Owners of a cast gas grill head need a support that lets one person wheel the grill about a patio, park it and cook at a comfortable height. The product is a rolling cart that carries the head and houses its propane cylinder. An installer bolts the head on. After that the owner changes cylinders, parks the cart and empties the grease without tools. The cart lives outdoors in rain, sun, heat and grease, and neither water nor leaked gas may collect in it.

The head's controls are at the front and need a hose opening of at least 120 x 60 mm. Igniter wires pass in a 1/2 in snap bushing. Some installers lead the hose through either side instead, in a 1 1/4 in bushing with a 38 mm flange. Grease leaves the head on its centre line, 78 mm behind the rear bolts.

The maker is a small sheet-metal shop. It can justify one large tool, not one for every piece, and one fitter does the final assembly with hand tools.

| Item | Target or limit |
|---|---|
| Yearly number | 4,000 |
| Head fixing | four 1/4-20 bolts from above, 304.8 mm across x 88.9 mm deep |
| Head | 50 kg, centred over its bolts, 200 mm above its mounting face |
| Mounting face | 620 to 780 mm above ground, falling 1 to 3° to the rear |
| Cylinder | 17 kg full, 310 mm across, 450 to 470 mm tall; foot ring 200 mm, collar 170 to 200 mm |
| Strength | factor 2 against permanent set, head resting only at its bolts |
| Rearward pull on cylinder | its own weight |
| Stability | 10° slope, any direction, with or without cylinder |
| Grease held | at least 0.2 litre |
| Footprint, wheels in any position | 750 x 750 mm |
| Empty mass | 16 kg at most |

**Design reasoning**

**What the head and cylinder ask**

The head weighs about 500 N, so each bolt carries 125 N. The cylinder adds 170 N. A rearward pull equal to the cylinder's weight acts at half its height, so the foot and the collar each take about 85 N. On a 10° slope the head pushes sideways with 50 × 9.81 × sin 10° = 85 N.

Stability is worst with the cylinder out, because the cylinder is ballast. The head's centre is then near 900 mm, and head and cart together balance about 780 mm above ground.

**A narrow pedestal on a wide foot**

The simplest cart is a sheet-metal box with casters under its corners. An open-backed box for the cylinder is about 300 mm deep. With the front casters trailing 16 mm inward, the balance point is only 119 mm from the tipping line: atan(119/780) = 9°. That fails the slope.

I therefore keep the box narrow and stand it on a wider base, with caster stems at ±267 mm across and ±254 mm fore and aft. The worst margin becomes 221 mm, or 16°. With every caster and brake pedal swung outward, the cart covers about 666 x 640 mm.

The base needs outriggers, a seat for the pedestal, a well for the cylinder and four caster sockets. Folded and welded sheet would take many pieces and much fitting. This is where the one large tool goes: an injection-moulded base in dark grey 30% glass-filled polypropylene. The panels stay laser-cut and folded, as dies for pieces this large would each be another large tool.

**Getting a 470 mm cylinder under the grease cup**

The cylinder comes in from behind, through a 348 mm opening that leaves 19 mm a side. The pedestal stands on a floor 140 mm above ground, and the cup's bottom hangs at 590 mm. Slid across that floor, a 470 mm cylinder would reach 610 mm and hit the cup. Raising the cup, shield and head would cure this, but would lift the 50 kg head too. Instead I sink a way into the base at 105 mm, which leaves 15 mm under the cup.

At the end of the way the foot ring drops 20 mm onto spokes in a round well. The spokes keep it out of the wet, and nine 7 mm holes drain water and gas. The ring has nearly 14 mm of play to each side, which the retainer uses.

**Carrying the head on two folded edges**

Each side panel folds inward at the top to form a flange with two captive 1/4-20 nuts. The flange falls 1.7° to the rear, toward the head's drain. The front nut sits about 41 mm from the fold and 19 mm from the flange's front end, so some 60 mm of fold resists it. In 2 mm sheet the stress is 125 × 41 × 6 / (60 × 2²) ≈ 128 MPa. The 1.2 mm sheet of the front panel would see about 355 MPa there and yield, so the sides are 2 mm stainless 304. The rear nut governs: it sits about 47 mm from the fold, and the flange's hose port leaves it some 62 of 94 mm of fold, so it sees 125 × 47 × 6 / (62 × 2²) ≈ 142 MPa.

The front panel is bolted to both sides by three #10-24 screws a seam and acts as a shear wall. The back must stay open, so a 1.2 mm brace ties the sides together at the top. Two screws 42 mm apart at each end let it resist leaning, which one screw an end could not.

**Holding a collar whose size varies**

A strap would be simple, but it would age under a hot grill and depend on how tightly it was pulled. I choose a rigid arm of 2.5 mm zinc-plated steel that comes down over the collar. Three gaps in each cheek, 19 mm apart, straddle the collar's rim. The cylinder never needs to shift more than 9.5 mm to find a pair.

The arm slides 60 mm on two screws in one slot; with a single screw it could swing. One wing nut clamps it. Fully raised, its teeth clear an incoming 470 mm cylinder by 6 mm. Only 24 mm is then left under the heat shield, so the slotted upright hangs below the arm.

A rearward pull presses the rear cheek's heel on the wall. The upright is clamped 9 mm off the wall, so with the collar in the outermost gap the force is 85 × (128 - 9) / 71 ≈ 142 N. The heel passes about 2 mm above a 38 mm bushing flange in the hose port.

**Heat and grease**

A 0.8 mm stainless shield lies about 60 mm under the head and covers the cylinder valve. The cup hangs by a rolled bead in a slot in this shield, 77.6 mm behind the rear bolts. A fixed tray would need wiping in place; this cup lifts out. Two lugs 5 mm high stop it walking backward as the cart rolls. The owner raises it 6 mm, and the brace leaves over 10 mm for that.

**What each process asks of the shape**

- **Base:** 4 mm walls, draft on the skirt, recess and ribs, and no undercuts, so that a two-plate mould parted at the lower rim works. Ribs run under the pedestal's walls and out to the sockets.
- **Panels, brace and shield:** one thickness each, reliefs where tabs and lugs fold out of the sheet, and screw holes clear of the bends. The shield's front and rear edges are stiffened by folding.
- **Cup:** 0.6 mm aluminium, spun over a split mandrel that carries the bead.
- **Retainer:** cut, folded, tumbled and plated.

**Bought parts**

These are four 60 mm twin-wheel casters with 7/16 in grip-ring stems, all braked; brass heat-set inserts; hardened clinch nuts; and standard inch screws, nuts and washers. The casters are rated at 60 kg. The loaded cart weighs 81 kg, or about 20 kg a caster on flat ground.

**Order of assembly**

1. Press the heated inserts and the casters into the base, and clinch the nuts into the side panels.
2. Lay the shield in the front panel's notches, then screw on both sides.
3. Slide the brace under the top flanges and fit its four screws. The lower two also hold the shield.
4. Stand the pedestal in the base and drive four screws.
5. Fit the retainer, then the cup.

**Check against the brief**

- **Yearly number:** not shown; the mould's cost per cart and the shop's hours at 4,000 a year have to be worked out.
- **Head fixing, height and fall:** met; four threads on the pattern, 696 to 699 mm high at the bolts, 1.7°.
- **Strength:** missed. Against a 210 MPa yield the factor is about 1.5 at the rear nut and 1.6 at the front, and the notch where the fold starts will yield locally sooner. On a 10° slope with the front downhill the flanges tilt 8.3°, and the head's push of 71 N adds 71 × 200 / (2 × 88.9) = 80 N to each front nut. That leaves a factor of about 1.0. With the rear downhill they tilt 11.7°, and a push of 99 N adds 111 N to each rear nut, which leaves about 0.8; sides of 2.5 mm would reach only 1.2 there and add about 1.5 kg. A head whose floor lies on the flanges loads them far less, but the brief counts the bolts alone, so a cross brace must prop the flanges under each pair of nuts, and fold and notch be worked out to factor 2 on that slope. With the wall taken as rigid, the fold yields once a nut sinks 210 × 41² / (1.5 × 200,000 × 2) ≈ 0.6 mm, so the braces' fit and end fixings have to be worked out too. The base is estimated at 8 MPa and 0.9 mm of sag; its creep in the sun is to be tested.
- **Cylinder sizes:** met, with 15 mm under the cup and 6 mm under the raised arm at 470 mm.
- **Rearward pull:** to be tested; I estimate about 2 mm of give. Forward the arm is soft, and the front panel stops a 310 mm cylinder after 4 mm.
- **Stability:** met by calculation, about 16° without the cylinder and 18° with it.
- **Grease:** met, 0.25 litre to the bead.
- **Footprint:** met, 666 x 640 mm.
- **Empty mass:** met, 13.7 kg; about 14.2 kg with two more braces.
- **Hose and wires:** met; a 133 x 69 mm front opening, 12.7 mm wire holes and a 31.75 mm port in each side.
- **Drainage:** to be tested, with gas as well as water.
- **Weather and heat:** not shown; the base needs a UV-stabilised grade, and the retainer's zinc and the cylinder's temperature are to be tested.
- **Use without tools:** met by wing nut, brake pedals and lift-out cup.
- **Wheeling:** one person's push over patio joints is to be tested.
- **Final assembly:** hand tools do from step 2 on; clinching needs a press.
- **Parking:** met by calculation at 10°. With the front uphill, brakes on the front pair alone would act on (221 - 780 × tan 10°) / 476 ≈ 18% of the weight and need a friction of 1.0, so the cart would slide. All four casters are therefore braked, which lowers that to tan 10° ≈ 0.18; grip on wet flags is to be tested.

One more weak spot: on uneven flags two opposite casters can carry nearly the whole cart, about 40 kg each. The balance point lies 15 mm toward the rear one, and on the 10° slope it shifts about 120 mm more if that one is lower. With the lower caster trailing inward and the upper outward, the lower takes (369 + 16 + 15 + 120) / 738 × 81 = 57 kg. One that breaks can tip a hot grill, and 60 kg is only a twentieth above that, so a stronger caster has to be chosen before release and the base's sockets worked out for this load.

The cross braces under the nuts and the stronger casters are not in the model that follows yet, and I hold its release for both.

design.py (build123d, millimetres) builds the pieces and their assembly, and ends with product, the parts list, where each made piece names the folder of its shop programs. Its other words: bodies: what moves as one, the first standing still; joins: how the copies of a body hold; joints: a tree, each at 0 in the pose drawn; after: joints that move first; holds_by: the pair that keeps a setting, or hand, or load; stops: copies that meet at the end of a range; rolls: how it runs on the floor; order: each copy with the way it comes from, and how far; show: about six seconds of the product at work; comes_out: pulls right out; along: threaded on before the wire is fixed; carries: the load of its use; yearly: how many are made in a year; spec: the ratings, loads, sizes and flows of such a product; turn: leaves its place by turning.

FILE: design.py
"""Rolling cart for a gas grill head: a stainless pedestal on a moulded base with four casters."""
from functools import cache
from math import acos, atan2, ceil, cos, degrees, radians, sin, sqrt, tan

from build123d import *


# Inch fasteners to ASME B18
QUARTER, QUARTER_PITCH, QUARTER_HOLE = 6.35, 25.4 / 20, 7.1  # 1/4-20 UNC
TEN, TEN_PITCH, TEN_HOLE = 4.83, 25.4 / 24, 5.3  # #10-24 UNC
SCREW_L, LONG_SCREW_L, SEAM_SCREW_L = 19.05, 31.75, 12.7
TRUSS_HEAD, PAN_HEAD = (14.3, 3.8), (9.4, 3.3)
NUT_FLATS, NUT_H, TEETH_D = 11.1, 5.9, 12.7  # with its captive toothed washer
SEAM_NUT_FLATS, SEAM_NUT_H, SEAM_TEETH_D = 9.5, 4, 10.2
FLANGE_NUT_D, FLANGE_NUT_H, WING_NUT_H = 15.1, 6, 6.4
WASHER_D, LOCK_WASHER_D, WASHER_H = 15.9, 12.4, 1.6
CLINCH_HOLE, CLINCH_SHANK, CLINCH_H = 8.75, 1.4, 4.3  # self-clinching 1/4-20 nut
INSERT_HOLE, INSERT_L = 8.1, 12.7  # heat-set 1/4-20 insert
BITE = 0.08

# Casters
CASTER_X, CASTER_Y, CASTER_POSE = 267, 254, 45
WHEEL_D, WHEEL_W, WHEEL_GAP, TRAIL, AXLE_D = 60, 12, 17, 16, 6
HOOD_R, HOOD_W, HOOD_SKIRT, HOOD_TOP = 32.5, 41, 12, 67
STEM_D, STEM_L, COLLAR_H, SOCKET_D = 11.1, 22.2, 3, 11.3  # 7/16 x 7/8 in grip-ring stem and its socket
PEDAL_AT, PEDAL_L, PEDAL_SWING = (TRAIL + 22, 42), 22, 25

# Base
RIM_Z, CROWN_Z, CROWN_R, EDGE_R, SKIRT_DRAFT, WALL = 67, 175, 850, 19, 5, 4
CORNER_R, WAIST_X = 37.5, 264.5
BAY_Y, BAY_R, HORN_ANGLE, HORN_ROOT_R = -183, 750, 35, 35
FLOOR_Z, RECESS_GAP, RECESS_BOW_Y, RECESS_R, RECESS_DRAFT = 140, 2.5, -141, 20, 2
WAY_Z, WAY_W, WELL_R = 105, 230, 8  # the cylinder's way in, sunk so that a 470 tall one passes under the cup
WELL_Y, WELL_Z, WELL_TOP_D, WELL_FLOOR_D = 42, RIM_Z + WALL, 296, 210  # takes a 20 lb cylinder's dome and 200 mm foot ring
HUB_D, SPOKES, SPOKE_W, SPOKE_H = 46, 8, 3, 14
DRAIN_D, DRAIN_R, HUB_DRAIN_R = 7, 60, 12  # one between each two spokes, one in the hub
RIB_Z, RIB_TIP, RIB_DRAFT = 80, 1.8, 0.5
RIB_X, RIB_Y = 80, (-40, WELL_Y, 120)
SOCKET_Z, SOCKET_OD, SOCKET_DRAFT, SOCKET_LEAD, BOSS_D, BOSS_H = HOOD_TOP + COLLAR_H, 17.5, 0.6, 0.8, 15, 18

# Pedestal; its heights are above the floor of the recess
T = 1.2  # front panel and brace; all panels are bent to a radius of their thickness, except at the front corners
SIDE_T = 2  # thicker, as the plain top flanges carry the head
FRONT_Y, SEAM_Y, REAR_Y, SEAM_X = -118, -71, 183, 194.5
SPLAY, CHEEK_ANGLE, FRONT_CORNER_R = 4, 15, 9
FRONT_H, CUTOUT_W, CUTOUT_H, CUTOUT_R = 557.5, 133, 69, 10
WIRE_D, WIRE_X, WIRE_Z = 12.7, 132.5, 545  # for a 1/2 in snap bushing
SEAM_W, SEAM_HOLE_IN, SEAM_HOLE_Z = 21, 12, (45, 279, 513)
TAB_X, TAB_W, FOOT_W, FOOT_HOLE_IN, RELIEF = 115, 42, 28, 14, 2
FOOT_FROM, FOOT_TO, FOOT_HOLE_Y = 110, 242, 210
SIDE_H, TOP_SLOPE, TOP_W, TOP_FROM = 560, 1.7, 63.5, 22  # the top falls to the rear, toward the head's drain
SEAM_TOP, REAR_TOP, REAR_W = 555, 547.5, 38
TOP_RELIEF = 3  # a round notch where the top fold starts
TOP_CORNER_R, CORNER_BREAK, SMALL_BREAK = 8, 5, 3
HEAD_X, HEAD_Y = 152.4, (-26.5, 62.4)  # grill head: four 1/4-20 bolts, 12 x 3 1/2 in
PORT_D, WALL_PORT = 31.75, (109, 376)
TOP_PORT = (183.5, 90.5)
BRACE_H, BRACE_FLANGE, BRACE_END, BRACE_EAR_W = 37.5, 22, 207.5, 33
BRACE_HOLE_X, BRACE_HOLE_Z, BRACE_EAR_Z = 191, (522, 480), 468

# Heat shield and grease cup
SHIELD_T, SHIELD_R, SHIELD_Z, SHIELD_GAP = 0.8, 1, 494, 0.8
LIP_FROM, LIP_TO, LIP_ANGLE = -52, -76, 14
SHIELD_FLANGE, HEM_L, NOTCH_IN, NOTCH_H = 29, 5, 7.5, 12
CUP_Y, RIM_D, BEAD_D, BEAD_R, CUP_RIM = 140, 91, 95, 1.8, 2.5
CUP_D, CUP_H, CUP_R, CUP_T, CUP_SLOT = 88, 52, 4, 0.6, 89
LUG_Y, LUG_L, LUG_H, CUP_LIFT = CUP_Y + 18, 14, 5, 6  # two lugs stand behind the cup's bead, which is lifted over them

# Cylinder retainer, for a 20 lb cylinder 450 to 470 tall whose collar is about 190 across, with a rim up to 12 wide
RETAINER_Z, RETAINER_T, RETAINER_R, RETAINER_GAP = 350, 2.5, 4, 0.3
RETAINER_TRAVEL, GUIDE_DROP = 60, 40  # the lower screw keeps the arm from swinging
RETAINER_FRONT, FINGER_ROOM, SLOT_END, CHEEK_W, KNEE_R = 16, 30, 12, 15, 15
ARM_TOP, ARM_L, ARM_W, ARM_H = 59, 141, 42, 28
GROMMET_D, HEEL_R = 38, 1  # the heel leaves room for the flange of a 1 1/4 in hose grommet or snap bushing in the wall's port
TOOTH_PITCH, TOOTH_DEPTH, TOOTH_GAPS, COLLAR_X, GAP_MOUTH, GAP_ROOT = 19, 12, 3, 109, 16, 11

STAND_OFF = FLANGE_NUT_H + WASHER_H
CLAMP_FACE = STAND_OFF + RETAINER_T
WING_NUT_AT = CLAMP_FACE + 2 * WASHER_H
SIDE_L = (REAR_Y - SEAM_Y) / cos(radians(SPLAY))
BRACE_TOP = SIDE_H - SIDE_T - (SIDE_L + T) * tan(radians(TOP_SLOPE))
NOTCH_Z = SHIELD_Z - SHIELD_T / cos(radians(LIP_ANGLE)) - (LIP_FROM - SEAM_Y + T) * tan(radians(LIP_ANGLE))
ABOVE, BELOW = (Align.CENTER, Align.MIN), (Align.CENTER, Align.MAX)
UP, DOWN = (Align.CENTER, Align.CENTER, Align.MIN), (Align.CENTER, Align.CENTER, Align.MAX)

# The left side panel's place in the cart, and its faces in its own frame
LEFT = Location((-SEAM_X, SEAM_Y, FLOOR_Z), (0, 0, SPLAY))
RIGHT = Location((SEAM_X, SEAM_Y, FLOOR_Z), (0, 0, -SPLAY))
SEAM_FACE = Plane(Location((0, 0, 0), (0, 0, -SPLAY)) * Plane.XZ.location)
REAR_FACE = Plane(Pos(0, SIDE_L) * SEAM_FACE.location)
TOP_FACE = Plane(Location((0, 0, SIDE_H), (-TOP_SLOPE, 0, 0)))
RETAINER_Y = (LEFT.inverse() * Pos(0, WELL_Y)).position.Y - ARM_W / 2 - FINGER_ROOM  # the arm points at the cylinder's axis


def polar(r, angle):
    return Vector(r * cos(radians(angle)), r * sin(radians(angle)))


def wall_x(y):
    """Half the pedestal's width at y."""
    return SEAM_X + (y - SEAM_Y) * tan(radians(SPLAY))


def on_top(x, y):
    """Where the cart's point -x, y lies on the left top flange."""
    p = (LEFT.inverse() * Pos(-x, y)).position
    return p.X, p.Y / cos(radians(TOP_SLOPE))


def bent(points, t, radii):
    """Section of bent sheet: its outside runs through the points, turning left, with these inner radii."""
    with BuildSketch() as section:
        with BuildLine():
            Polyline(*points)
            offset(amount=t, side=Side.LEFT, kind=Kind.INTERSECTION)
        make_face()
        for corner, r in zip(points[1:], radii):
            outer, inner = section.vertices().sort_by_distance(corner)[:2]
            fillet(outer, r + t)
            fillet(section.vertices().sort_by_distance(inner)[0], r)
    return section.sketch


# ---------------------------------------------------------------- base
def envelope(inset):
    """The arched body, inset from its outer skin."""
    r, front, rear = CORNER_R - inset, Vector(CASTER_X, -CASTER_Y), Vector(CASTER_X, CASTER_Y)
    reach = CASTER_X - WAIST_X  # the hollow side touches both corners
    side_r = (CASTER_Y**2 + reach**2 - CORNER_R**2) / (2 * (CORNER_R + reach))
    touch = degrees(atan2(CASTER_Y, side_r - reach))
    horn, along = front - polar(r, HORN_ANGLE), polar(1, 90 + HORN_ANGLE)
    bay, bay_r = Vector(0, BAY_Y - BAY_R), BAY_R + inset
    b = (horn - bay).dot(along)
    root = horn + along * (-b + sqrt(b * b - (horn - bay).length ** 2 + bay_r**2))
    with BuildPart() as body:
        with BuildSketch(Plane.XY.offset(RIM_Z)) as plan:
            with BuildLine():
                ThreePointArc((-root.X, root.Y), (0, BAY_Y + inset), root)
                half = [
                    Line(root, horn),
                    ThreePointArc(horn, front + polar(r, -90), front + polar(r, touch)),
                    ThreePointArc(front + polar(r, touch), (WAIST_X - inset, 0), rear + polar(r, -touch)),
                    ThreePointArc(rear + polar(r, -touch), rear + polar(r, 45), rear + polar(r, 90)),
                ]
                mirror(half, Plane.YZ)
                Line((-CASTER_X, CASTER_Y + r), rear + polar(r, 90))
            make_face()
            fillet(plan.vertices().sort_by(lambda v: abs(v.X))[:2], HORN_ROOT_R + inset)
        extrude(amount=CROWN_Z - RIM_Z + 5, dir=(0, 0, 1), taper=SKIRT_DRAFT)
        with Locations(Location((0, 0, CROWN_Z - CROWN_R), (0, 90, 0))):
            Cylinder(CROWN_R - inset, 4 * CASTER_X, mode=Mode.INTERSECT)
        fillet(body.faces().sort_by(Axis.Z)[-1].edges(), EDGE_R - inset)
    return body.part


def recess(grow):
    """The seat of the pedestal, the cylinder's well and its way in from behind, grown into the base."""
    gap = RECESS_GAP + grow
    front, rear = FRONT_Y - gap - 2, REAR_Y + T + gap + 2
    slope = atan2(FLOOR_Z - WELL_Z, (WELL_TOP_D - WELL_FLOOR_D) / 2)
    out = grow * tan(slope / 2)
    with BuildPart() as room:
        with BuildSketch(Plane.XY.offset(FLOOR_Z - grow)) as plan:
            with BuildLine():
                side = [(wall_x(front) + gap, front), (wall_x(rear) + gap, rear)]
                ThreePointArc((-wall_x(front) - gap, front), (0, RECESS_BOW_Y - grow), side[0])
                Polyline(*side, *[(-x, y) for x, y in reversed(side)])
            make_face()
            fillet(plan.vertices().group_by(Axis.Y)[0], RECESS_R + grow)
            fillet(plan.vertices().group_by(Axis.Y)[-1], 6 + grow)
        extrude(amount=CROWN_Z - FLOOR_Z + 10, dir=(0, 0, 1), taper=-RECESS_DRAFT)
        with BuildSketch(Plane((0, WELL_Y, 0), x_dir=(0, 1, 0), z_dir=(1, 0, 0))) as well:
            Polygon((0, WELL_Z - grow), (WELL_FLOOR_D / 2 + out, WELL_Z - grow), (WELL_TOP_D / 2 + out, FLOOR_Z - grow), (0, FLOOR_Z - grow), align=None)
            fillet(well.vertices().sort_by(Axis.X)[2], WELL_R + grow)
        revolve(axis=Axis((0, WELL_Y, 0), (0, 0, 1)))
        with BuildSketch(Plane.XZ.offset(-WELL_Y)) as way:  # its sides slope like the well's, to pass the cylinder's dome
            side = [(WAY_W / 2 + out, WAY_Z - grow), (WAY_W / 2 + out + (CROWN_Z - WAY_Z) / tan(slope), CROWN_Z - grow)]
            Polygon(*side, *[(-x, z) for x, z in reversed(side)], align=None)
            fillet(way.vertices().group_by(Axis.Y)[0], WELL_R + grow)
        extrude(amount=-CASTER_Y - CORNER_R)
        brim = room.edges().filter_by_position(Axis.Z, WAY_Z - grow - 1, CROWN_Z - 10).filter_by_position(Axis.Y, front, rear + 2)
        fillet(brim.filter_by(lambda e: abs(e.center().X) < WELL_TOP_D / 2 + WELL_R), WELL_R - grow)
    return room.part


def rib(a, b, z=RIB_Z):
    """A drafted rib under the base, from a to b in plan."""
    a, b = Vector(a), Vector(b)
    with BuildPart() as web:
        with BuildSketch(Plane(((a + b) / 2 + (0, 0, z)), x_dir=b - a)):
            Rectangle((b - a).length, RIB_TIP)
        extrude(amount=CROWN_Z - z, taper=-RIB_DRAFT)
    return web.part


CASTERS = [(x * CASTER_X, y * CASTER_Y) for y in (-1, 1) for x in (-1, 1)]
FOOT_HOLE = (LEFT * Pos(FOOT_HOLE_IN, FOOT_HOLE_Y)).position
FIXINGS = [(s * x, y) for x, y in ((TAB_X, FRONT_Y + FOOT_HOLE_IN), (-FOOT_HOLE.X, FOOT_HOLE.Y)) for s in (-1, 1)]


@cache
def base_top():
    """The base as a solid lump: all that is seen from above."""
    with BuildPart() as lump:
        add(envelope(0))
        add(recess(0), mode=Mode.SUBTRACT)
        with BuildSketch(Plane((0, WELL_Y, WELL_Z))):  # hub and spokes keep the foot ring out of the wet
            with PolarLocations(WELL_TOP_D / 4, SPOKES):
                Rectangle(WELL_TOP_D / 2 - HUB_D + SPOKE_W, SPOKE_W)
            Circle(HUB_D / 2)
            Circle(HUB_D / 2 - SPOKE_W, mode=Mode.SUBTRACT)  # a 1 1/2 in gas line hole can be drilled inside
        extrude(amount=SPOKE_H, taper=2)
        with BuildSketch(Plane((0, WELL_Y, WELL_Z))):
            with Locations([polar(DRAIN_R, (k + 0.5) * 360 / SPOKES) for k in range(SPOKES)] + [polar(HUB_DRAIN_R, 90)]):
                Circle(DRAIN_D / 2)
        extrude(amount=-WALL, mode=Mode.SUBTRACT)
        with Locations([(x, y, FLOOR_Z) for x, y in FIXINGS]):
            Cylinder(INSERT_HOLE / 2, BOSS_H, align=DOWN, mode=Mode.SUBTRACT)
    return lump.part


@cache
def base_room():
    """The hollow under the base, between its ribs, bosses and sockets."""
    wide, deep = CASTER_X + CORNER_R, CASTER_Y + CORNER_R
    ribs = [rib((-wide, y), (wide, y)) for y in (FRONT_Y, *RIB_Y, REAR_Y)]
    for s in (-1, 1):
        ribs += [rib((s * RIB_X, -deep), (s * RIB_X, deep)), rib((s * wall_x(FRONT_Y), FRONT_Y), (s * wall_x(REAR_Y), REAR_Y))]
        for y in (FRONT_Y, REAR_Y):  # from the pedestal's corners to the sockets, which they brace down to the mouth
            corner, socket = Vector(s * wall_x(y), y), Vector(s * CASTER_X, CASTER_Y * y / abs(y))
            way = (socket - corner).normalized() * (CORNER_R + WALL)
            across = Vector(-way.Y, way.X)
            ribs += [rib(corner, socket + way, SOCKET_Z + 1), rib(socket - across, socket + across, SOCKET_Z + 1)]
    r, seat, h, draft = SOCKET_D / 2, STEM_L + 2, FLOOR_Z - SOCKET_Z, tan(radians(SOCKET_DRAFT))
    with BuildPart() as bore:  # socket for a 7/16 in grip-ring stem, with a lead-in for the ring
        with BuildSketch(Plane.XZ):
            Polygon((0, 0), (r + SOCKET_LEAD, 0), (r, 2 * SOCKET_LEAD), (r, seat), (r - (h - seat) * draft, h), (0, h), align=None)
        revolve(axis=Axis.Z)
    with BuildPart() as frame:
        add(ribs)
        with BuildSketch(Plane.XY.offset(FLOOR_Z - BOSS_H)):
            with Locations(FIXINGS):
                Circle(BOSS_D / 2)
        extrude(amount=BOSS_H, taper=-1)
        with Locations([(x, y, SOCKET_Z) for x, y in CASTERS]):
            Cone(SOCKET_OD / 2, SOCKET_OD / 2 + h * draft, h, align=UP)
            add(bore.part, mode=Mode.SUBTRACT)
    with BuildPart() as room:
        add(envelope(WALL))
        add([recess(WALL), frame.part], mode=Mode.SUBTRACT)
    return room.part


def make_base():
    with BuildPart() as base:
        add(base_top())
        add(base_room(), mode=Mode.SUBTRACT)
    return base.part


# ---------------------------------------------------------------- pedestal
def seam_cuts(x, way):
    """Screw holes and the shield's notch in a seam flange whose wall is at x."""
    with BuildSketch() as cuts:
        with Locations([(x + way * SEAM_HOLE_IN, z) for z in SEAM_HOLE_Z]):
            Circle(TEN_HOLE / 2)
        with Locations((x + way * (NOTCH_IN + SEAM_W / 2), NOTCH_Z)):
            RectangleRounded(SEAM_W, NOTCH_H, 1, align=ABOVE)
    return cuts.sketch


def foot(length, hole, t):
    """A foot that is folded in from a wall in the XZ plane, and the window that it leaves in the wall."""
    high = 2 * t + 1.5
    with BuildPart() as tab:
        with BuildSketch(Plane.YZ):
            add(bent([(0, high), (0, 0), (FOOT_W, 0)], t, [t]))
        extrude(amount=length / 2, both=True)
        fillet(tab.edges().filter_by(Axis.Z).group_by(Axis.Y)[-1], CORNER_BREAK)
        with Locations((hole, FOOT_HOLE_IN)):
            Hole(QUARTER_HOLE / 2)  # smaller than the insert, on which the foot bears
    with BuildPart() as window:
        with BuildSketch(Plane.XZ):
            RectangleRounded(length + 2 * RELIEF, 2 * high, 0.9)
        extrude(amount=-t)
    return tab.part, window.part


def make_front_panel():
    depth = SEAM_Y - FRONT_Y
    right = [(SEAM_X - depth * tan(radians(CHEEK_ANGLE)), 0), (SEAM_X, depth), (SEAM_X - SEAM_W, depth)]
    tab, window = foot(TAB_W, 0, T)
    with BuildPart() as panel:
        with BuildSketch():
            add(bent([(-x, y) for x, y in reversed(right)] + right, T, [T, FRONT_CORNER_R, FRONT_CORNER_R, T]))
        extrude(amount=FRONT_H, dir=(0, 0, 1))
        with BuildSketch(Plane.XZ):
            with Locations((0, FRONT_H)):
                RectangleRounded(CUTOUT_W, 2 * CUTOUT_H, CUTOUT_R)
            with Locations((-WIRE_X, WIRE_Z), (WIRE_X, WIRE_Z)):
                Circle(WIRE_D / 2)
        extrude(amount=-T, mode=Mode.SUBTRACT)
        top = panel.edges().filter_by(Axis.Y).group_by(Axis.Z)[-1].sort_by(lambda e: abs(e.center().X))
        fillet(top[:2], SMALL_BREAK)
        fillet(top[2:], CORNER_BREAK)
        with BuildSketch(Plane.XZ.offset(-depth)):
            add([seam_cuts(s * SEAM_X, -s) for s in (-1, 1)])
        extrude(amount=T, mode=Mode.SUBTRACT)
        with Locations((-TAB_X, 0), (TAB_X, 0)):
            add(window, mode=Mode.SUBTRACT)
            add(tab)
    return panel.part


def side_panel():
    """A left side: its wall's outside is x = 0, and its front edge y = 0."""
    inward, rear = polar(1, -SPLAY), Vector(0, SIDE_L)
    t, top_to, drop = SIDE_T, SIDE_L - 5, 20
    tab, window = foot(FOOT_TO - FOOT_FROM, (FOOT_FROM + FOOT_TO) / 2 - FOOT_HOLE_Y, t)
    with BuildPart() as panel:
        with BuildSketch():
            add(bent([rear + inward * REAR_W, rear, (0, 0), inward * SEAM_W], t, [t, t]))
        extrude(amount=SEAM_TOP, dir=(0, 0, 1))
        with Locations((0, TOP_FROM + 5, REAR_TOP)):  # the brace passes over the rear flange
            Box(2 * REAR_W, SIDE_L, drop, align=Align.MIN, mode=Mode.SUBTRACT)
        fillet([e for e in panel.edges().filter_by(Axis((0, 0, 0), SEAM_FACE.z_dir)) if e.center().X > SEAM_W - 1], CORNER_BREAK)
        with BuildSketch(Plane(TOP_FACE.location * Plane.XZ.offset(-TOP_FROM).location)):
            add(bent([(TOP_W, 0), (0, 0), (0, -drop)], t, [t]))
        extrude(amount=top_to - TOP_FROM, dir=TOP_FACE.y_dir)
        fillet(panel.edges().filter_by(Axis((0, 0, 0), TOP_FACE.z_dir)).group_by(Axis.X)[-1], TOP_CORNER_R)
        with BuildSketch(Plane(TOP_FACE.location * Plane.YZ.location)):
            with Locations((TOP_FROM - TOP_RELIEF / 2, 0)):
                SlotCenterToCenter(5 * t, TOP_RELIEF, rotation=90)
        extrude(amount=t, mode=Mode.SUBTRACT)
        with BuildSketch(TOP_FACE):
            with Locations([on_top(HEAD_X, y) for y in HEAD_Y]):
                Circle(CLINCH_HOLE / 2)
            with Locations(on_top(*TOP_PORT)):
                Circle(PORT_D / 2)
        extrude(amount=-t, mode=Mode.SUBTRACT)
        with BuildSketch(SEAM_FACE):
            add(seam_cuts(0, 1))
        extrude(amount=-t, mode=Mode.SUBTRACT)
        with BuildSketch(REAR_FACE):
            with Locations([(wall_x(REAR_Y) - BRACE_HOLE_X, z) for z in BRACE_HOLE_Z]):
                Circle(QUARTER_HOLE / 2)
        extrude(amount=t, mode=Mode.SUBTRACT)
        with Locations(Plane.YZ), Locations(WALL_PORT):
            Hole(PORT_D / 2, t)
        with Locations(Location((0, (FOOT_FROM + FOOT_TO) / 2, 0), (0, 0, -90))):
            add(window, mode=Mode.SUBTRACT)
            add(tab)
    return panel.part


def make_left_panel():
    with BuildPart() as panel:
        add(side_panel())
        with Locations(Plane.YZ), Locations((RETAINER_Y, RETAINER_Z), (RETAINER_Y, RETAINER_Z - GUIDE_DROP)):
            Hole(QUARTER_HOLE / 2, SIDE_T)  # for the retainer's two screws
    return panel.part


def make_right_panel():
    return mirror(side_panel(), Plane.YZ)


def make_rear_brace():
    """Its inner face is y = 0."""
    with BuildPart() as brace:
        with BuildSketch(Plane.YZ):
            top = Vector(T, BRACE_TOP)  # the flange props the side panels' top flanges
            add(bent([(T, BRACE_EAR_Z), top, top - polar(BRACE_FLANGE, -TOP_SLOPE)], T, [T]))
        extrude(amount=BRACE_END, both=True)
        with BuildSketch(Plane.XZ):
            with Locations((0, BRACE_TOP - BRACE_H)):
                RectangleRounded(2 * (BRACE_END - BRACE_EAR_W), BRACE_TOP, 2, align=BELOW)
            with Locations([(s * BRACE_HOLE_X, z) for s in (-1, 1) for z in BRACE_HOLE_Z]):
                Circle(QUARTER_HOLE / 2)
        extrude(amount=-T, mode=Mode.SUBTRACT)
        fillet(brace.edges().filter_by(Axis.Y).group_by(Axis.Z)[0], SMALL_BREAK)
        chamfer(brace.edges().filter_by(Axis((0, 0, 0), TOP_FACE.z_dir)), 12)  # clears the splayed walls
    return brace.part

def make_heat_shield():
    """Its top is z = 0."""
    t, rear, inset, step = SHIELD_T, REAR_Y - SIDE_T, SIDE_T + SHIELD_GAP, SEAM_Y + 6
    ear, hem, root = SEAM_X - NOTCH_IN - SHIELD_GAP, 2 * t - SHIELD_FLANGE, CUP_SLOT / 2 + t + SHIELD_R + 1
    right = [(ear, LIP_TO - 1), (ear, step), (wall_x(step) - inset, step), (wall_x(rear - 8) - inset, rear - 8), (BRACE_END, rear - 4), (BRACE_END, rear + 1)]
    with BuildPart() as lug:
        with BuildSketch(Plane.XZ.offset(-LUG_Y)):
            add(bent([(CUP_SLOT / 2, LUG_H), (CUP_SLOT / 2, -t), (root, -t)], t, [SHIELD_R]))
        extrude(amount=LUG_L, dir=(0, 1, 0))
        fillet(lug.edges().filter_by(Axis.X).group_by(Axis.Z)[-1], 1.5)
    with BuildPart() as shield:
        with BuildSketch(Plane.YZ):
            lip = (LIP_TO, (LIP_TO - LIP_FROM) * tan(radians(LIP_ANGLE)))
            add(bent([(rear, hem), (rear, 0), (LIP_FROM, 0), lip], t, [SHIELD_R, SHIELD_R]))
            with BuildLine():  # a hem, where the hand that carries the cylinder passes
                fold = JernArc((rear - t / 2, hem), (0, -1), 1.5 * t, -180)
                Line(fold @ 1, ((fold @ 1).X, HEM_L - SHIELD_FLANGE))
            trace(line_width=t)
        extrude(amount=wall_x(rear), both=True)
        with BuildSketch():
            Polygon(*right, *[(-x, y) for x, y in reversed(right)], align=None)
            with Locations((0, CUP_Y + CUP_SLOT)):
                SlotCenterToCenter(2 * CUP_SLOT, CUP_SLOT, rotation=90, mode=Mode.SUBTRACT)
            with Locations((0, LUG_Y + LUG_L / 2)):
                RectangleRounded(2 * root, LUG_L + 2 * RELIEF, 0.9, mode=Mode.SUBTRACT)
        extrude(amount=SHIELD_FLANGE + 1, both=True, mode=Mode.INTERSECT)
        add([lug.part, lug.part.mirror(Plane.YZ)])
        with Locations(Plane.XZ.offset(-rear)), Locations([(s * BRACE_HOLE_X, BRACE_HOLE_Z[1] - SHIELD_Z) for s in (-1, 1)]):
            Hole(QUARTER_HOLE / 2, 2 * t)
    return shield.part


BEAD_UNDER, BEAD_OVER = (degrees(acos(1 - (BEAD_D - d) / (4 * BEAD_R))) for d in (CUP_D, RIM_D))
BEAD_Z = CUP_H - CUP_RIM - 2 * BEAD_R * (sin(radians(BEAD_UNDER)) + sin(radians(BEAD_OVER)))
CUP_SEAT = BEAD_Z + sqrt((BEAD_R - CUP_T / 2) ** 2 - (BEAD_R - CUP_T / 2 - (CUP_SLOT - CUP_D) / 2) ** 2)


def cup_line():
    """The middle of the cup's wall, from the axis to the rim."""
    r = (CUP_D - CUP_T) / 2
    with BuildLine() as line:
        FilletPolyline((0, CUP_T / 2), (r, CUP_T / 2), (r, BEAD_Z), radius=CUP_R)
        a = JernArc((r, BEAD_Z), (0, 1), BEAD_R, -BEAD_UNDER)
        b = JernArc(a @ 1, a % 1, BEAD_R, BEAD_UNDER + BEAD_OVER)
        c = JernArc(b @ 1, b % 1, BEAD_R, -BEAD_OVER)
        Line(c @ 1, ((RIM_D - CUP_T) / 2, CUP_H))
    return line.wire()


def make_grease_cup():
    with BuildPart() as cup:
        with BuildSketch(Plane.XZ):
            trace(cup_line(), CUP_T)
        revolve(axis=Axis.Z)
    return cup.part


def make_retainer():
    """The wall is x = 0, and the wing nut's screw lies on the x axis, at the top of the slot. The front cheek runs unbroken round the knee."""
    t, r, front, rear = RETAINER_T, RETAINER_R, FINGER_ROOM, FINGER_ROOM + ARM_W
    slot, teeth, shoulder = GUIDE_DROP + RETAINER_TRAVEL, ARM_TOP - ARM_H, ARM_TOP - t - r - 1
    knee, start = STAND_OFF + CHEEK_W, CLAMP_FACE + r + t
    heel = WALL_PORT[1] + GROMMET_D / 2 - RETAINER_Z  # its underside stays above the grommet with the arm right down
    with BuildPart() as arm:
        with BuildSketch(Plane.XY.offset(-slot - SLOT_END)):  # the upright; its front edge backs it on the wall
            add(bent([(knee, front + t), (STAND_OFF, front + t), (STAND_OFF, 0)], t, [r]))
            add(bent([(RETAINER_GAP, -RETAINER_FRONT), (CLAMP_FACE, -RETAINER_FRONT), (CLAMP_FACE, 1)], t, [r]))
        extrude(amount=shoulder + slot + SLOT_END, dir=(0, 0, 1))
        with BuildSketch(Plane.YZ.offset(start)):
            add(bent([(rear, teeth), (rear, ARM_TOP), (front, ARM_TOP), (front, teeth)], t, [r, r]))
        extrude(amount=ARM_L - start, dir=(1, 0, 0))
        with Locations((RETAINER_GAP, rear - t, heel)):  # the rear cheek's heel bears on the wall when the cylinder pulls back
            Box(start - RETAINER_GAP, t, shoulder - heel, align=Align.MIN)
        corners = arm.edges().filter_by(Axis.Y).filter_by_position(Axis.Y, rear - t, rear).group_by(Axis.X)
        fillet(corners[0], HEEL_R)
        fillet(corners[1].sort_by(Axis.Z)[:2], CORNER_BREAK)
        fillet(arm.edges().filter_by(Axis.Y).sort_by_distance((knee, front, teeth))[0], KNEE_R)
        with BuildSketch(Plane.XZ) as gaps:  # one pair of these straddles the cylinder's collar
            with Locations((COLLAR_X, teeth)), GridLocations(TOOTH_PITCH, 0, TOOTH_GAPS, 1):
                Polygon((-GAP_MOUTH / 2, 0), (GAP_MOUTH / 2, 0), (GAP_ROOT / 2, TOOTH_DEPTH), (-GAP_ROOT / 2, TOOTH_DEPTH), align=None)
            fillet(gaps.vertices().group_by(Axis.Y)[-1], 1.5)
        extrude(amount=rear, dir=(0, 1, 0), mode=Mode.SUBTRACT)
        across = arm.edges().filter_by(Axis.Y).filter_by(lambda e: e.length < t + 0.1)
        fillet(across.group_by(Axis.X)[-1] + across.group_by(Axis.Z)[0].sort_by(Axis.X)[-1:], SMALL_BREAK)
        with BuildSketch(Plane.YZ):
            with Locations((0, -slot / 2)):
                SlotOverall(slot + QUARTER, QUARTER_HOLE, rotation=90)
        extrude(amount=CLAMP_FACE, mode=Mode.SUBTRACT)
    return arm.part


# ---------------------------------------------------------------- bought parts
def make_caster_stem():
    with BuildPart() as stem:
        with Locations((0, 0, HOOD_TOP)):
            Cylinder(4, 14, align=DOWN)
            Cylinder(9, COLLAR_H, align=UP)
            Cylinder(STEM_D / 2, COLLAR_H + STEM_L, align=UP)
        chamfer(stem.edges().sort_by(Axis.Z)[-1], 1.5)
        with Locations((0, 0, SOCKET_Z + STEM_L - 4)):  # the split ring, as squeezed in its socket
            Cylinder((SOCKET_D + BITE) / 2, 3, align=DOWN)
    return stem.part


def make_caster_hood():
    """It swivels about z; the axle trails toward +y."""
    axle = Plane((0, TRAIL, WHEEL_D / 2), x_dir=(0, 1, 0), z_dir=(1, 0, 0))
    with BuildPart() as hood:
        with BuildSketch(axle):
            for r, mode in ((HOOD_R, Mode.ADD), (WHEEL_D / 2 + 1, Mode.SUBTRACT)):
                with Locations((0, -r)):
                    SlotCenterToCenter(2 * r, 2 * r, rotation=90, mode=mode)
            split(bisect_by=Plane.XZ.offset(HOOD_SKIRT), keep=Keep.BOTTOM)
        extrude(amount=HOOD_W / 2, both=True)
        with BuildSketch(axle):
            Circle(HOOD_R - 1)
            split(bisect_by=Plane.XZ, keep=Keep.BOTTOM)
            Circle(8)
        extrude(amount=WHEEL_GAP / 2 - 1, both=True)
        with Locations((0, 0, HOOD_TOP)):
            Cylinder(7, HOOD_TOP - WHEEL_D / 2 - 15, align=DOWN)
            Hole(4.05, 14.5)
        with Locations(axle):
            Hole(AXLE_D / 2 + 0.1)
        add([Location((0, *PEDAL_AT), (-a, 0, 0)) * pedal_arm(0.2) for a in (0, PEDAL_SWING / 2, PEDAL_SWING)], mode=Mode.SUBTRACT)
    return hood.part


def make_caster_wheels():
    """Both wheels on their axle, about x."""
    inner, outer = WHEEL_GAP / 2, WHEEL_GAP / 2 + WHEEL_W
    with BuildPart() as pair:
        with BuildSketch():
            Rectangle(2 * inner, AXLE_D / 2, align=ABOVE)
            with Locations((-inner - WHEEL_W / 2, 0), (inner + WHEEL_W / 2, 0)):
                Rectangle(WHEEL_W, WHEEL_D / 2, align=ABOVE)
            with Locations((0, 8)):
                Rectangle(2 * outer - 6, WHEEL_D / 2 - 11, align=ABOVE, mode=Mode.SUBTRACT)
        revolve(axis=Axis.X)
    return pair.part


def pedal_arm(play):
    with BuildPart() as arm:
        with BuildSketch(Plane.YZ):
            Circle(4 + play)
            Rectangle(PEDAL_L, 3.6, align=(Align.MIN, Align.CENTER), rotation=PEDAL_SWING)
        extrude(amount=2 + play, both=True)
        with Locations(Plane.YZ):
            Cylinder(2 + play, 10 + 2 * play)
    return arm.part


def make_brake_pedal():
    """About its pivot, released."""
    with BuildPart() as pedal:
        add(pedal_arm(0))
        with BuildSketch(Plane.XY.rotated((PEDAL_SWING, 0, 0))):
            with Locations((0, PEDAL_L)):
                RectangleRounded(16, 12, 3)
        extrude(amount=1.8, both=True)
    return pedal.part


def make_screw(d, length, head_d, head_h):
    """Cross-recessed; the head bears on z = 0."""
    with BuildPart() as screw:
        with BuildSketch(Plane.XZ):
            with BuildLine():
                Polyline((0, head_h), (0, -length), (d / 2 - 0.6, -length), (d / 2, 0.6 - length), (d / 2, 0), (head_d / 2, 0), (head_d / 2, head_h / 4))
                TangentArc((0, head_h), (head_d / 2, head_h / 4), tangent=(1, 0))
            make_face()
        revolve(axis=Axis.Z)
        with BuildSketch(Plane.XY.offset(head_h)):
            Rectangle(d, 1.1)
            Rectangle(1.1, d)
        extrude(amount=-0.7 * head_h, mode=Mode.SUBTRACT)
    return screw.part


def make_nut(d, flats, height, washer_d):
    """With a flange or a captive washer, which bears on z = 0."""
    with BuildPart() as nut:
        with BuildSketch():
            RegularPolygon(flats / 2, 6, major_radius=False)
        extrude(amount=height)
        Cylinder(washer_d / 2, 0.8, align=UP)
        Hole(d / 2)
    return nut.part


def make_wing_nut():
    with BuildPart() as nut:
        Cone(6.3, 5, WING_NUT_H, align=UP)
        with BuildSketch(Plane.XZ) as wings:
            Polygon((-5, 1), (5, 1), (14.5, 10), (11.5, 16.5), (4, WING_NUT_H), (-4, WING_NUT_H), (-11.5, 16.5), (-14.5, 10), align=None)
            fillet(wings.vertices().filter_by(lambda v: v.Y > 8), 2.5)
        extrude(amount=1.2, both=True)
        Hole(QUARTER / 2)
    return nut.part


def make_ring(outer, height, bore=QUARTER, shank=0):
    """A washer or an insert; with a shank, a self-clinching nut."""
    with BuildPart() as ring:
        Cylinder(outer / 2, height, align=UP)
        if shank:
            Cylinder((CLINCH_HOLE + BITE) / 2, shank, align=DOWN)
        Hole(bore / 2)
    return ring.part


# ---------------------------------------------------------------- the cart
def facing(x, y, z, way):
    """A place on the pedestal whose z axis points forward (-1) or back (1)."""
    return Location((x, y, FLOOR_Z + z), (-90 * way, 0, 0))


def both_sides(place):
    """A place on the left panel, and its twin on the right."""
    p = place.position
    return [LEFT * place, RIGHT * Location((-p.X, p.Y, p.Z), place.orientation)]


SWIVELS = [Location((x, y, 0), (0, 0, CASTER_POSE)) for x, y in CASTERS]
AXLES = [s * Pos(0, TRAIL, WHEEL_D / 2) for s in SWIVELS]
PEDALS = [s * Pos(0, *PEDAL_AT) for s in SWIVELS]
SEAM_BOLTS = [(s * (SEAM_X - SEAM_HOLE_IN), z) for s in (-1, 1) for z in SEAM_HOLE_Z]
BRACE_BOLTS = [(s * BRACE_HOLE_X, z, grip) for z, grip in zip(BRACE_HOLE_Z, (SIDE_T, SIDE_T + SHIELD_T)) for s in (-1, 1)]
HEAD_NUTS = [p for y in HEAD_Y for p in both_sides(TOP_FACE.location * Location((*on_top(HEAD_X, y), -SIDE_T), (180, 0, 0)))]
RETAINER = LEFT * Pos(SIDE_T, RETAINER_Y, RETAINER_Z)
STUD = RETAINER * Rot(0, 90, 0)
GUIDE = Pos(0, 0, -GUIDE_DROP) * STUD
OUTSIDE = Location((0, 0, -SIDE_T), (180, 0, 0))
CUP_AT = (0, CUP_Y, FLOOR_Z + SHIELD_Z - CUP_SEAT)
CUP_TILT = degrees(atan2(CUP_LIFT, CUP_Y - LIP_TO))

if __name__ == "__main__":
    stem, hood, wheels, pedal = make_caster_stem(), make_caster_hood(), make_caster_wheels(), make_brake_pedal()
    screw, nut = make_screw(QUARTER, SCREW_L, *TRUSS_HEAD), make_nut(QUARTER, NUT_FLATS, NUT_H, TEETH_D)
    seam_screw, seam_nut = make_screw(TEN, SEAM_SCREW_L, *PAN_HEAD), make_nut(TEN, SEAM_NUT_FLATS, SEAM_NUT_H, SEAM_TEETH_D)
    insert, clinch_nut = make_ring(INSERT_HOLE + BITE, INSERT_L), make_ring(NUT_FLATS, CLINCH_H, shank=CLINCH_SHANK)
    assembly = Compound(children=[
        Location() * make_base(),  # Base-1
        Pos(0, FRONT_Y, FLOOR_Z) * make_front_panel(),  # Front panel-1
        LEFT * make_left_panel(),  # Left panel-1
        RIGHT * make_right_panel(),  # Right panel-1
        Pos(0, REAR_Y, FLOOR_Z) * make_rear_brace(),  # Rear brace-1
        Pos(0, 0, FLOOR_Z + SHIELD_Z) * make_heat_shield(),  # Heat shield-1
        Pos(CUP_AT) * make_grease_cup(),  # Grease cup-1
        RETAINER * make_retainer(),  # Retainer-1
        *[place * stem for place in SWIVELS],  # Caster stem
        *[place * hood for place in SWIVELS],  # Caster hood
        *[place * wheels for place in AXLES],  # Caster wheels
        *[place * pedal for place in PEDALS],  # Brake pedal
        *[Pos(x, y, FLOOR_Z - INSERT_L) * insert for x, y in FIXINGS],  # Insert
        *[Pos(x, y, FLOOR_Z + t) * screw for (x, y), t in zip(FIXINGS, (T, T, SIDE_T, SIDE_T))],  # Base screw
        *[place * clinch_nut for place in HEAD_NUTS],  # Clinch nut
        *[facing(x, SEAM_Y + SIDE_T, z, 1) * seam_screw for x, z in SEAM_BOLTS],  # Seam screw
        *[facing(x, SEAM_Y - T, z, -1) * seam_nut for x, z in SEAM_BOLTS],  # Seam nut
        *[facing(x, REAR_Y + T, z, 1) * screw for x, z, _ in BRACE_BOLTS],  # Brace screw
        *[facing(x, REAR_Y - grip, z, -1) * nut for x, z, grip in BRACE_BOLTS],  # Brace nut
        STUD * OUTSIDE * make_screw(QUARTER, LONG_SCREW_L, *TRUSS_HEAD),  # Retainer screw-1
        GUIDE * OUTSIDE * screw,  # Guide screw-1
        *[place * make_nut(QUARTER, NUT_FLATS, FLANGE_NUT_H, FLANGE_NUT_D) for place in (STUD, GUIDE)],  # Flange nut
        *[place * Pos(0, 0, z) * make_ring(WASHER_D, WASHER_H, QUARTER_HOLE) for place, z in ((STUD, FLANGE_NUT_H), (STUD, CLAMP_FACE), (GUIDE, FLANGE_NUT_H))],  # Washer
        STUD * Pos(0, 0, CLAMP_FACE + WASHER_H) * make_ring(LOCK_WASHER_D, WASHER_H, 6.5),  # Lock washer-1
        STUD * Pos(0, 0, WING_NUT_AT) * make_wing_nut(),  # Wing nut-1
    ])


def copies(name, *numbers):
    return [f"{name}-{n}" for n in numbers]


def axis_of(place, way):
    return {"at": place.position, "axis": (Location((0, 0, 0), place.orientation) * Pos(way)).position}


def made(folder, material, finish):
    return {"folder": folder, "material": material, "finish": finish}


def fastener(name, start, end, d=QUARTER, pitch=QUARTER_PITCH, male=False, material="stainless steel 304", finish="stainless steel"):
    thread = {"male": male, "d": d, "pitch": pitch, "from": [0, 0, start], "to": [0, 0, end]}
    return {"bought": name, "material": material, "finish": finish, "threads": [thread]}


def caster(material, finish):
    return {"bought": "twin-wheel caster 60 mm, 60 kg, 7/16 x 7/8 in grip-ring stem, with brake", "material": material, "finish": finish}


STAINLESS, NYLON, PLATED = ("stainless steel 304", "stainless steel"), ("PA6", "black plastic"), ("cold-heading steel C10C", "zinc steel")
CORNERS = {"front left": 1, "front right": 2, "rear left": 3, "rear right": 4}
INWARD = axis_of(STUD, (0, 0, 1))["axis"]

product = {
    "name": "Rolling cart for a gas grill head",
    "yearly": 4000,
    "pieces": {
        "Base": made("base", "PP-GF30", "#3a3c40 plastic"),
        "Front panel": made("front_panel", *STAINLESS),
        "Left panel": made("left_panel", *STAINLESS),
        "Right panel": made("right_panel", *STAINLESS),
        "Rear brace": made("rear_brace", *STAINLESS),
        "Heat shield": made("heat_shield", *STAINLESS),
        "Grease cup": made("grease_cup", "aluminium 3003-H14", "aluminium"),
        "Retainer": made("retainer", "structural steel S355", "zinc steel"),
        "Caster stem": caster(*PLATED),
        "Caster hood": caster(*NYLON),
        "Caster wheels": caster(*NYLON),
        "Brake pedal": caster(*NYLON),
        "Insert": fastener("knurled heat-set insert 1/4-20 x 1/2 in", 0, INSERT_L, material="brass C360", finish="brass"),
        "Base screw": fastener("truss head screw 1/4-20 x 3/4 in, with locking patch", 0, -SCREW_L, male=True),
        "Brace screw": fastener("truss head screw 1/4-20 x 3/4 in", 0, -SCREW_L, male=True),
        "Brace nut": fastener("hex nut 1/4-20 with captive toothed washer", 0, NUT_H),
        "Clinch nut": fastener("self-clinching nut 1/4-20, for stainless sheet", -CLINCH_SHANK, CLINCH_H, material="stainless steel 420"),  # hardened, to clinch into 304
        "Seam screw": fastener("pan head screw #10-24 x 1/2 in", 0, -SEAM_SCREW_L, TEN, TEN_PITCH, male=True),
        "Seam nut": fastener("hex nut #10-24 with captive toothed washer", 0, SEAM_NUT_H, TEN, TEN_PITCH),
        "Flange nut": fastener("serrated flange nut 1/4-20", 0, FLANGE_NUT_H),
        "Washer": {"bought": "flat washer 1/4 x 5/8 in", "material": STAINLESS[0], "finish": STAINLESS[1]},
        "Retainer screw": fastener("truss head screw 1/4-20 x 1 1/4 in", 0, -LONG_SCREW_L, male=True),
        "Guide screw": fastener("truss head screw 1/4-20 x 3/4 in", 0, -SCREW_L, male=True),
        "Lock washer": {"bought": "split lock washer 1/4 in", "material": STAINLESS[0], "finish": STAINLESS[1]},
        "Wing nut": fastener("wing nut 1/4-20", 0, WING_NUT_H),
    },
    "bodies": {
        "cart": ["Base-1"],
        "cup": ["Grease cup-1"],
        "retainer": ["Retainer-1"],
        "wing nut": ["Wing nut-1"],
        **{f"{c} hood": [f"Caster hood-{n}"] for c, n in CORNERS.items()},
        **{f"{c} wheels": [f"Caster wheels-{n}"] for c, n in CORNERS.items()},
        **{f"{c} pedal": [f"Brake pedal-{n}"] for c, n in CORNERS.items()},
    },
    "joins": [
        *[[c, "Base-1", "press"] for c in copies("Caster stem", 1, 2, 3, 4)],
        *[[c, "Base-1", "press"] for c in copies("Insert", 1, 2, 3, 4)],  # melted in round its knurl
        *[[c, "Left panel-1", "press"] for c in copies("Clinch nut", 1, 3)],  # clinched: the sheet flows into its undercut
        *[[c, "Right panel-1", "press"] for c in copies("Clinch nut", 2, 4)],  # clinched likewise
    ],
    "joints": [
        {"name": "cup", "type": "turn-slide", "on": "cart", "moves": "cup", "at": [0, LIP_TO, FLOOR_Z + SHIELD_Z], "axis": [0, 1, 0], "about": [1, 0, 0],
         "range": {"turn": [0, CUP_TILT], "slide": [0, 110]}, "after": {"cup.turn": CUP_TILT}, "comes_out": True},  # raised over the lugs, then drawn back
        {"name": "wing nut", "type": "screw", "on": "cart", "moves": "wing nut", **axis_of(STUD, (0, 0, 1)), "pitch": QUARTER_PITCH,
         "range": [0, 360 * ceil((LONG_SCREW_L - SIDE_T - WING_NUT_AT) / QUARTER_PITCH)], "comes_out": True},
        {"name": "retainer", "type": "slide", "on": "cart", "moves": "retainer", **axis_of(RETAINER, (0, 0, 1)),
         "range": [0, RETAINER_TRAVEL], "after": {"wing nut": 720}, "holds_by": ["Washer-2", "Retainer-1"]},
        *[{"name": f"{c} swivel", "type": "hinge", "on": "cart", "moves": f"{c} hood", **axis_of(p, (0, 0, 1))} for c, p in zip(CORNERS, SWIVELS)],
        *[{"name": f"{c} wheels", "type": "hinge", "on": f"{c} hood", "moves": f"{c} wheels", **axis_of(p, (1, 0, 0))} for c, p in zip(CORNERS, AXLES)],
        *[{"name": f"{c} brake", "type": "hinge", "on": f"{c} hood", "moves": f"{c} pedal", **axis_of(p, (-1, 0, 0)), "range": [0, PEDAL_SWING],
           "holds_by": [f"Brake pedal-{n}", f"Caster hood-{n}"]} for n, (c, p) in enumerate(zip(CORNERS, PEDALS), 1)],
    ],
    "stops": [
        {"joint": "cup.turn", "at": 0, "between": ["Grease cup-1", "Heat shield-1"]},
        {"joint": "retainer", "at": 0, "between": ["Retainer-1", "Retainer screw-1"]},
        {"joint": "retainer", "at": RETAINER_TRAVEL, "between": ["Retainer-1", "Guide screw-1"]},
    ],
    "rolls": {"along": polar(1, CASTER_POSE - 90), "wheels": [[f"{c} wheels", f"Caster wheels-{n}"] for c, n in CORNERS.items()]},

    "order": [
        {"put": ["Base-1"]},
        {"put": copies("Insert", 1, 2, 3, 4), "from": [0, 0, 1], "travel": 60},
        *[{"put": [f"{part}-{n}" for part in ("Caster stem", "Caster hood", "Caster wheels", "Brake pedal")], "from": [0, 0, -1], "travel": 40}
          for n in CORNERS.values()],
        {"group": "left side", "steps": [
            {"put": ["Left panel-1"]},
            {"put": copies("Clinch nut", 1, 3), "from": -TOP_FACE.z_dir, "travel": 20}]},
        {"group": "right side", "steps": [
            {"put": ["Right panel-1"]},
            {"put": copies("Clinch nut", 2, 4), "from": -TOP_FACE.z_dir, "travel": 20}]},
        {"group": "pedestal", "steps": [
            {"put": ["Front panel-1"]},
            {"put": ["Heat shield-1"], "from": [0, 1, tan(radians(LIP_ANGLE))], "travel": 40},
            *[step for side, s, seam in (("left", 1, (1, 2, 3)), ("right", -1, (4, 5, 6))) for step in (
                {"put": [f"@{side} side"], "from": [-s, 0, 0], "travel": 100},
                {"put": copies("Seam screw", *seam), "path": [[0, 25, 0], [s * 100, 0, 0], [0, 260, 0]]},
                {"put": copies("Seam nut", *seam), "path": [[0, -11, 0], [s * 60, 0, 0], [0, 290, 0]]})],
            {"put": ["Rear brace-1"], "from": TOP_FACE.y_dir, "travel": 40},
            {"put": copies("Brace screw", 1, 2, 3, 4), "from": [0, 1, 0], "travel": 30},
            *[{"put": copies("Brace nut", n), "path": [[0, -40, 0], [s * 90, 0, 0], [0, 0, 60]]} for n, s in ((1, 1), (2, -1))],
            *[{"put": copies("Brace nut", n), "path": [[0, -20, 0], [s * 90, 0, -60], [0, 60, 0]]} for n, s in ((3, 1), (4, -1))]]},
        {"put": ["@pedestal"], "from": [0, 0, 1], "travel": 60},
        *[{"put": copies("Base screw", n, n + 2), "path": [[0, 0, 60], [s * 60, 0, 0], [0, 330, 0]]} for n, s in ((1, 1), (2, -1))],
        {"put": ["Retainer screw-1", "Guide screw-1"], "from": -INWARD, "travel": 40},
        *[{"put": parts, "path": [INWARD * 60, [0, 220, 0]]}
          for parts in (copies("Flange nut", 1, 2), copies("Washer", 1, 3), ["Retainer-1"], ["Washer-2"], ["Lock washer-1"], ["Wing nut-1"])],
        {"put": ["Grease cup-1"], "path": [[0, 0, CUP_LIFT], [0, 110, 0]]},
    ],
    "show": [
        {"move": {"roll": 300}, "seconds": 1.5},
        {"move": {f"{c} swivel": 180 for c in CORNERS}, "seconds": 1},
        {"move": {f"{c} brake": PEDAL_SWING for c in CORNERS}, "seconds": 0.5},
        {"move": {"wing nut": 720, "cup.turn": CUP_TILT}, "seconds": 0.6},
        {"move": {"retainer": RETAINER_TRAVEL, "cup.slide": 110}, "seconds": 1},
        {"move": {"retainer": 0, "cup.slide": 0}, "seconds": 1},
        {"move": {"wing nut": 0, "cup.turn": 0}, "seconds": 0.6},
    ],
    "carries": [{"on": ["Left panel-1", "Right panel-1"], "newtons": 500}, {"on": ["Base-1"], "newtons": 170}],  # a 50 kg head, a full cylinder
    "spec": {
        "size": [None, None, 700], "grams": 13700, "mates": [[c, "1/4-20"] for c in copies("Clinch nut", 1, 2, 3, 4)],
        "loads": [  # a hand on the arm; the collar, when a full cylinder is pulled back by its own weight at half its height
            {"on": "Retainer-1", "newtons": newtons, "way": way, "at": (RETAINER * Pos(COLLAR_X, FINGER_ROOM + ARM_W / 2, ARM_TOP)).position}
            for newtons, way in ((100, [0, 0, -1]), (85, [0, 1, 0]))],
    },
}
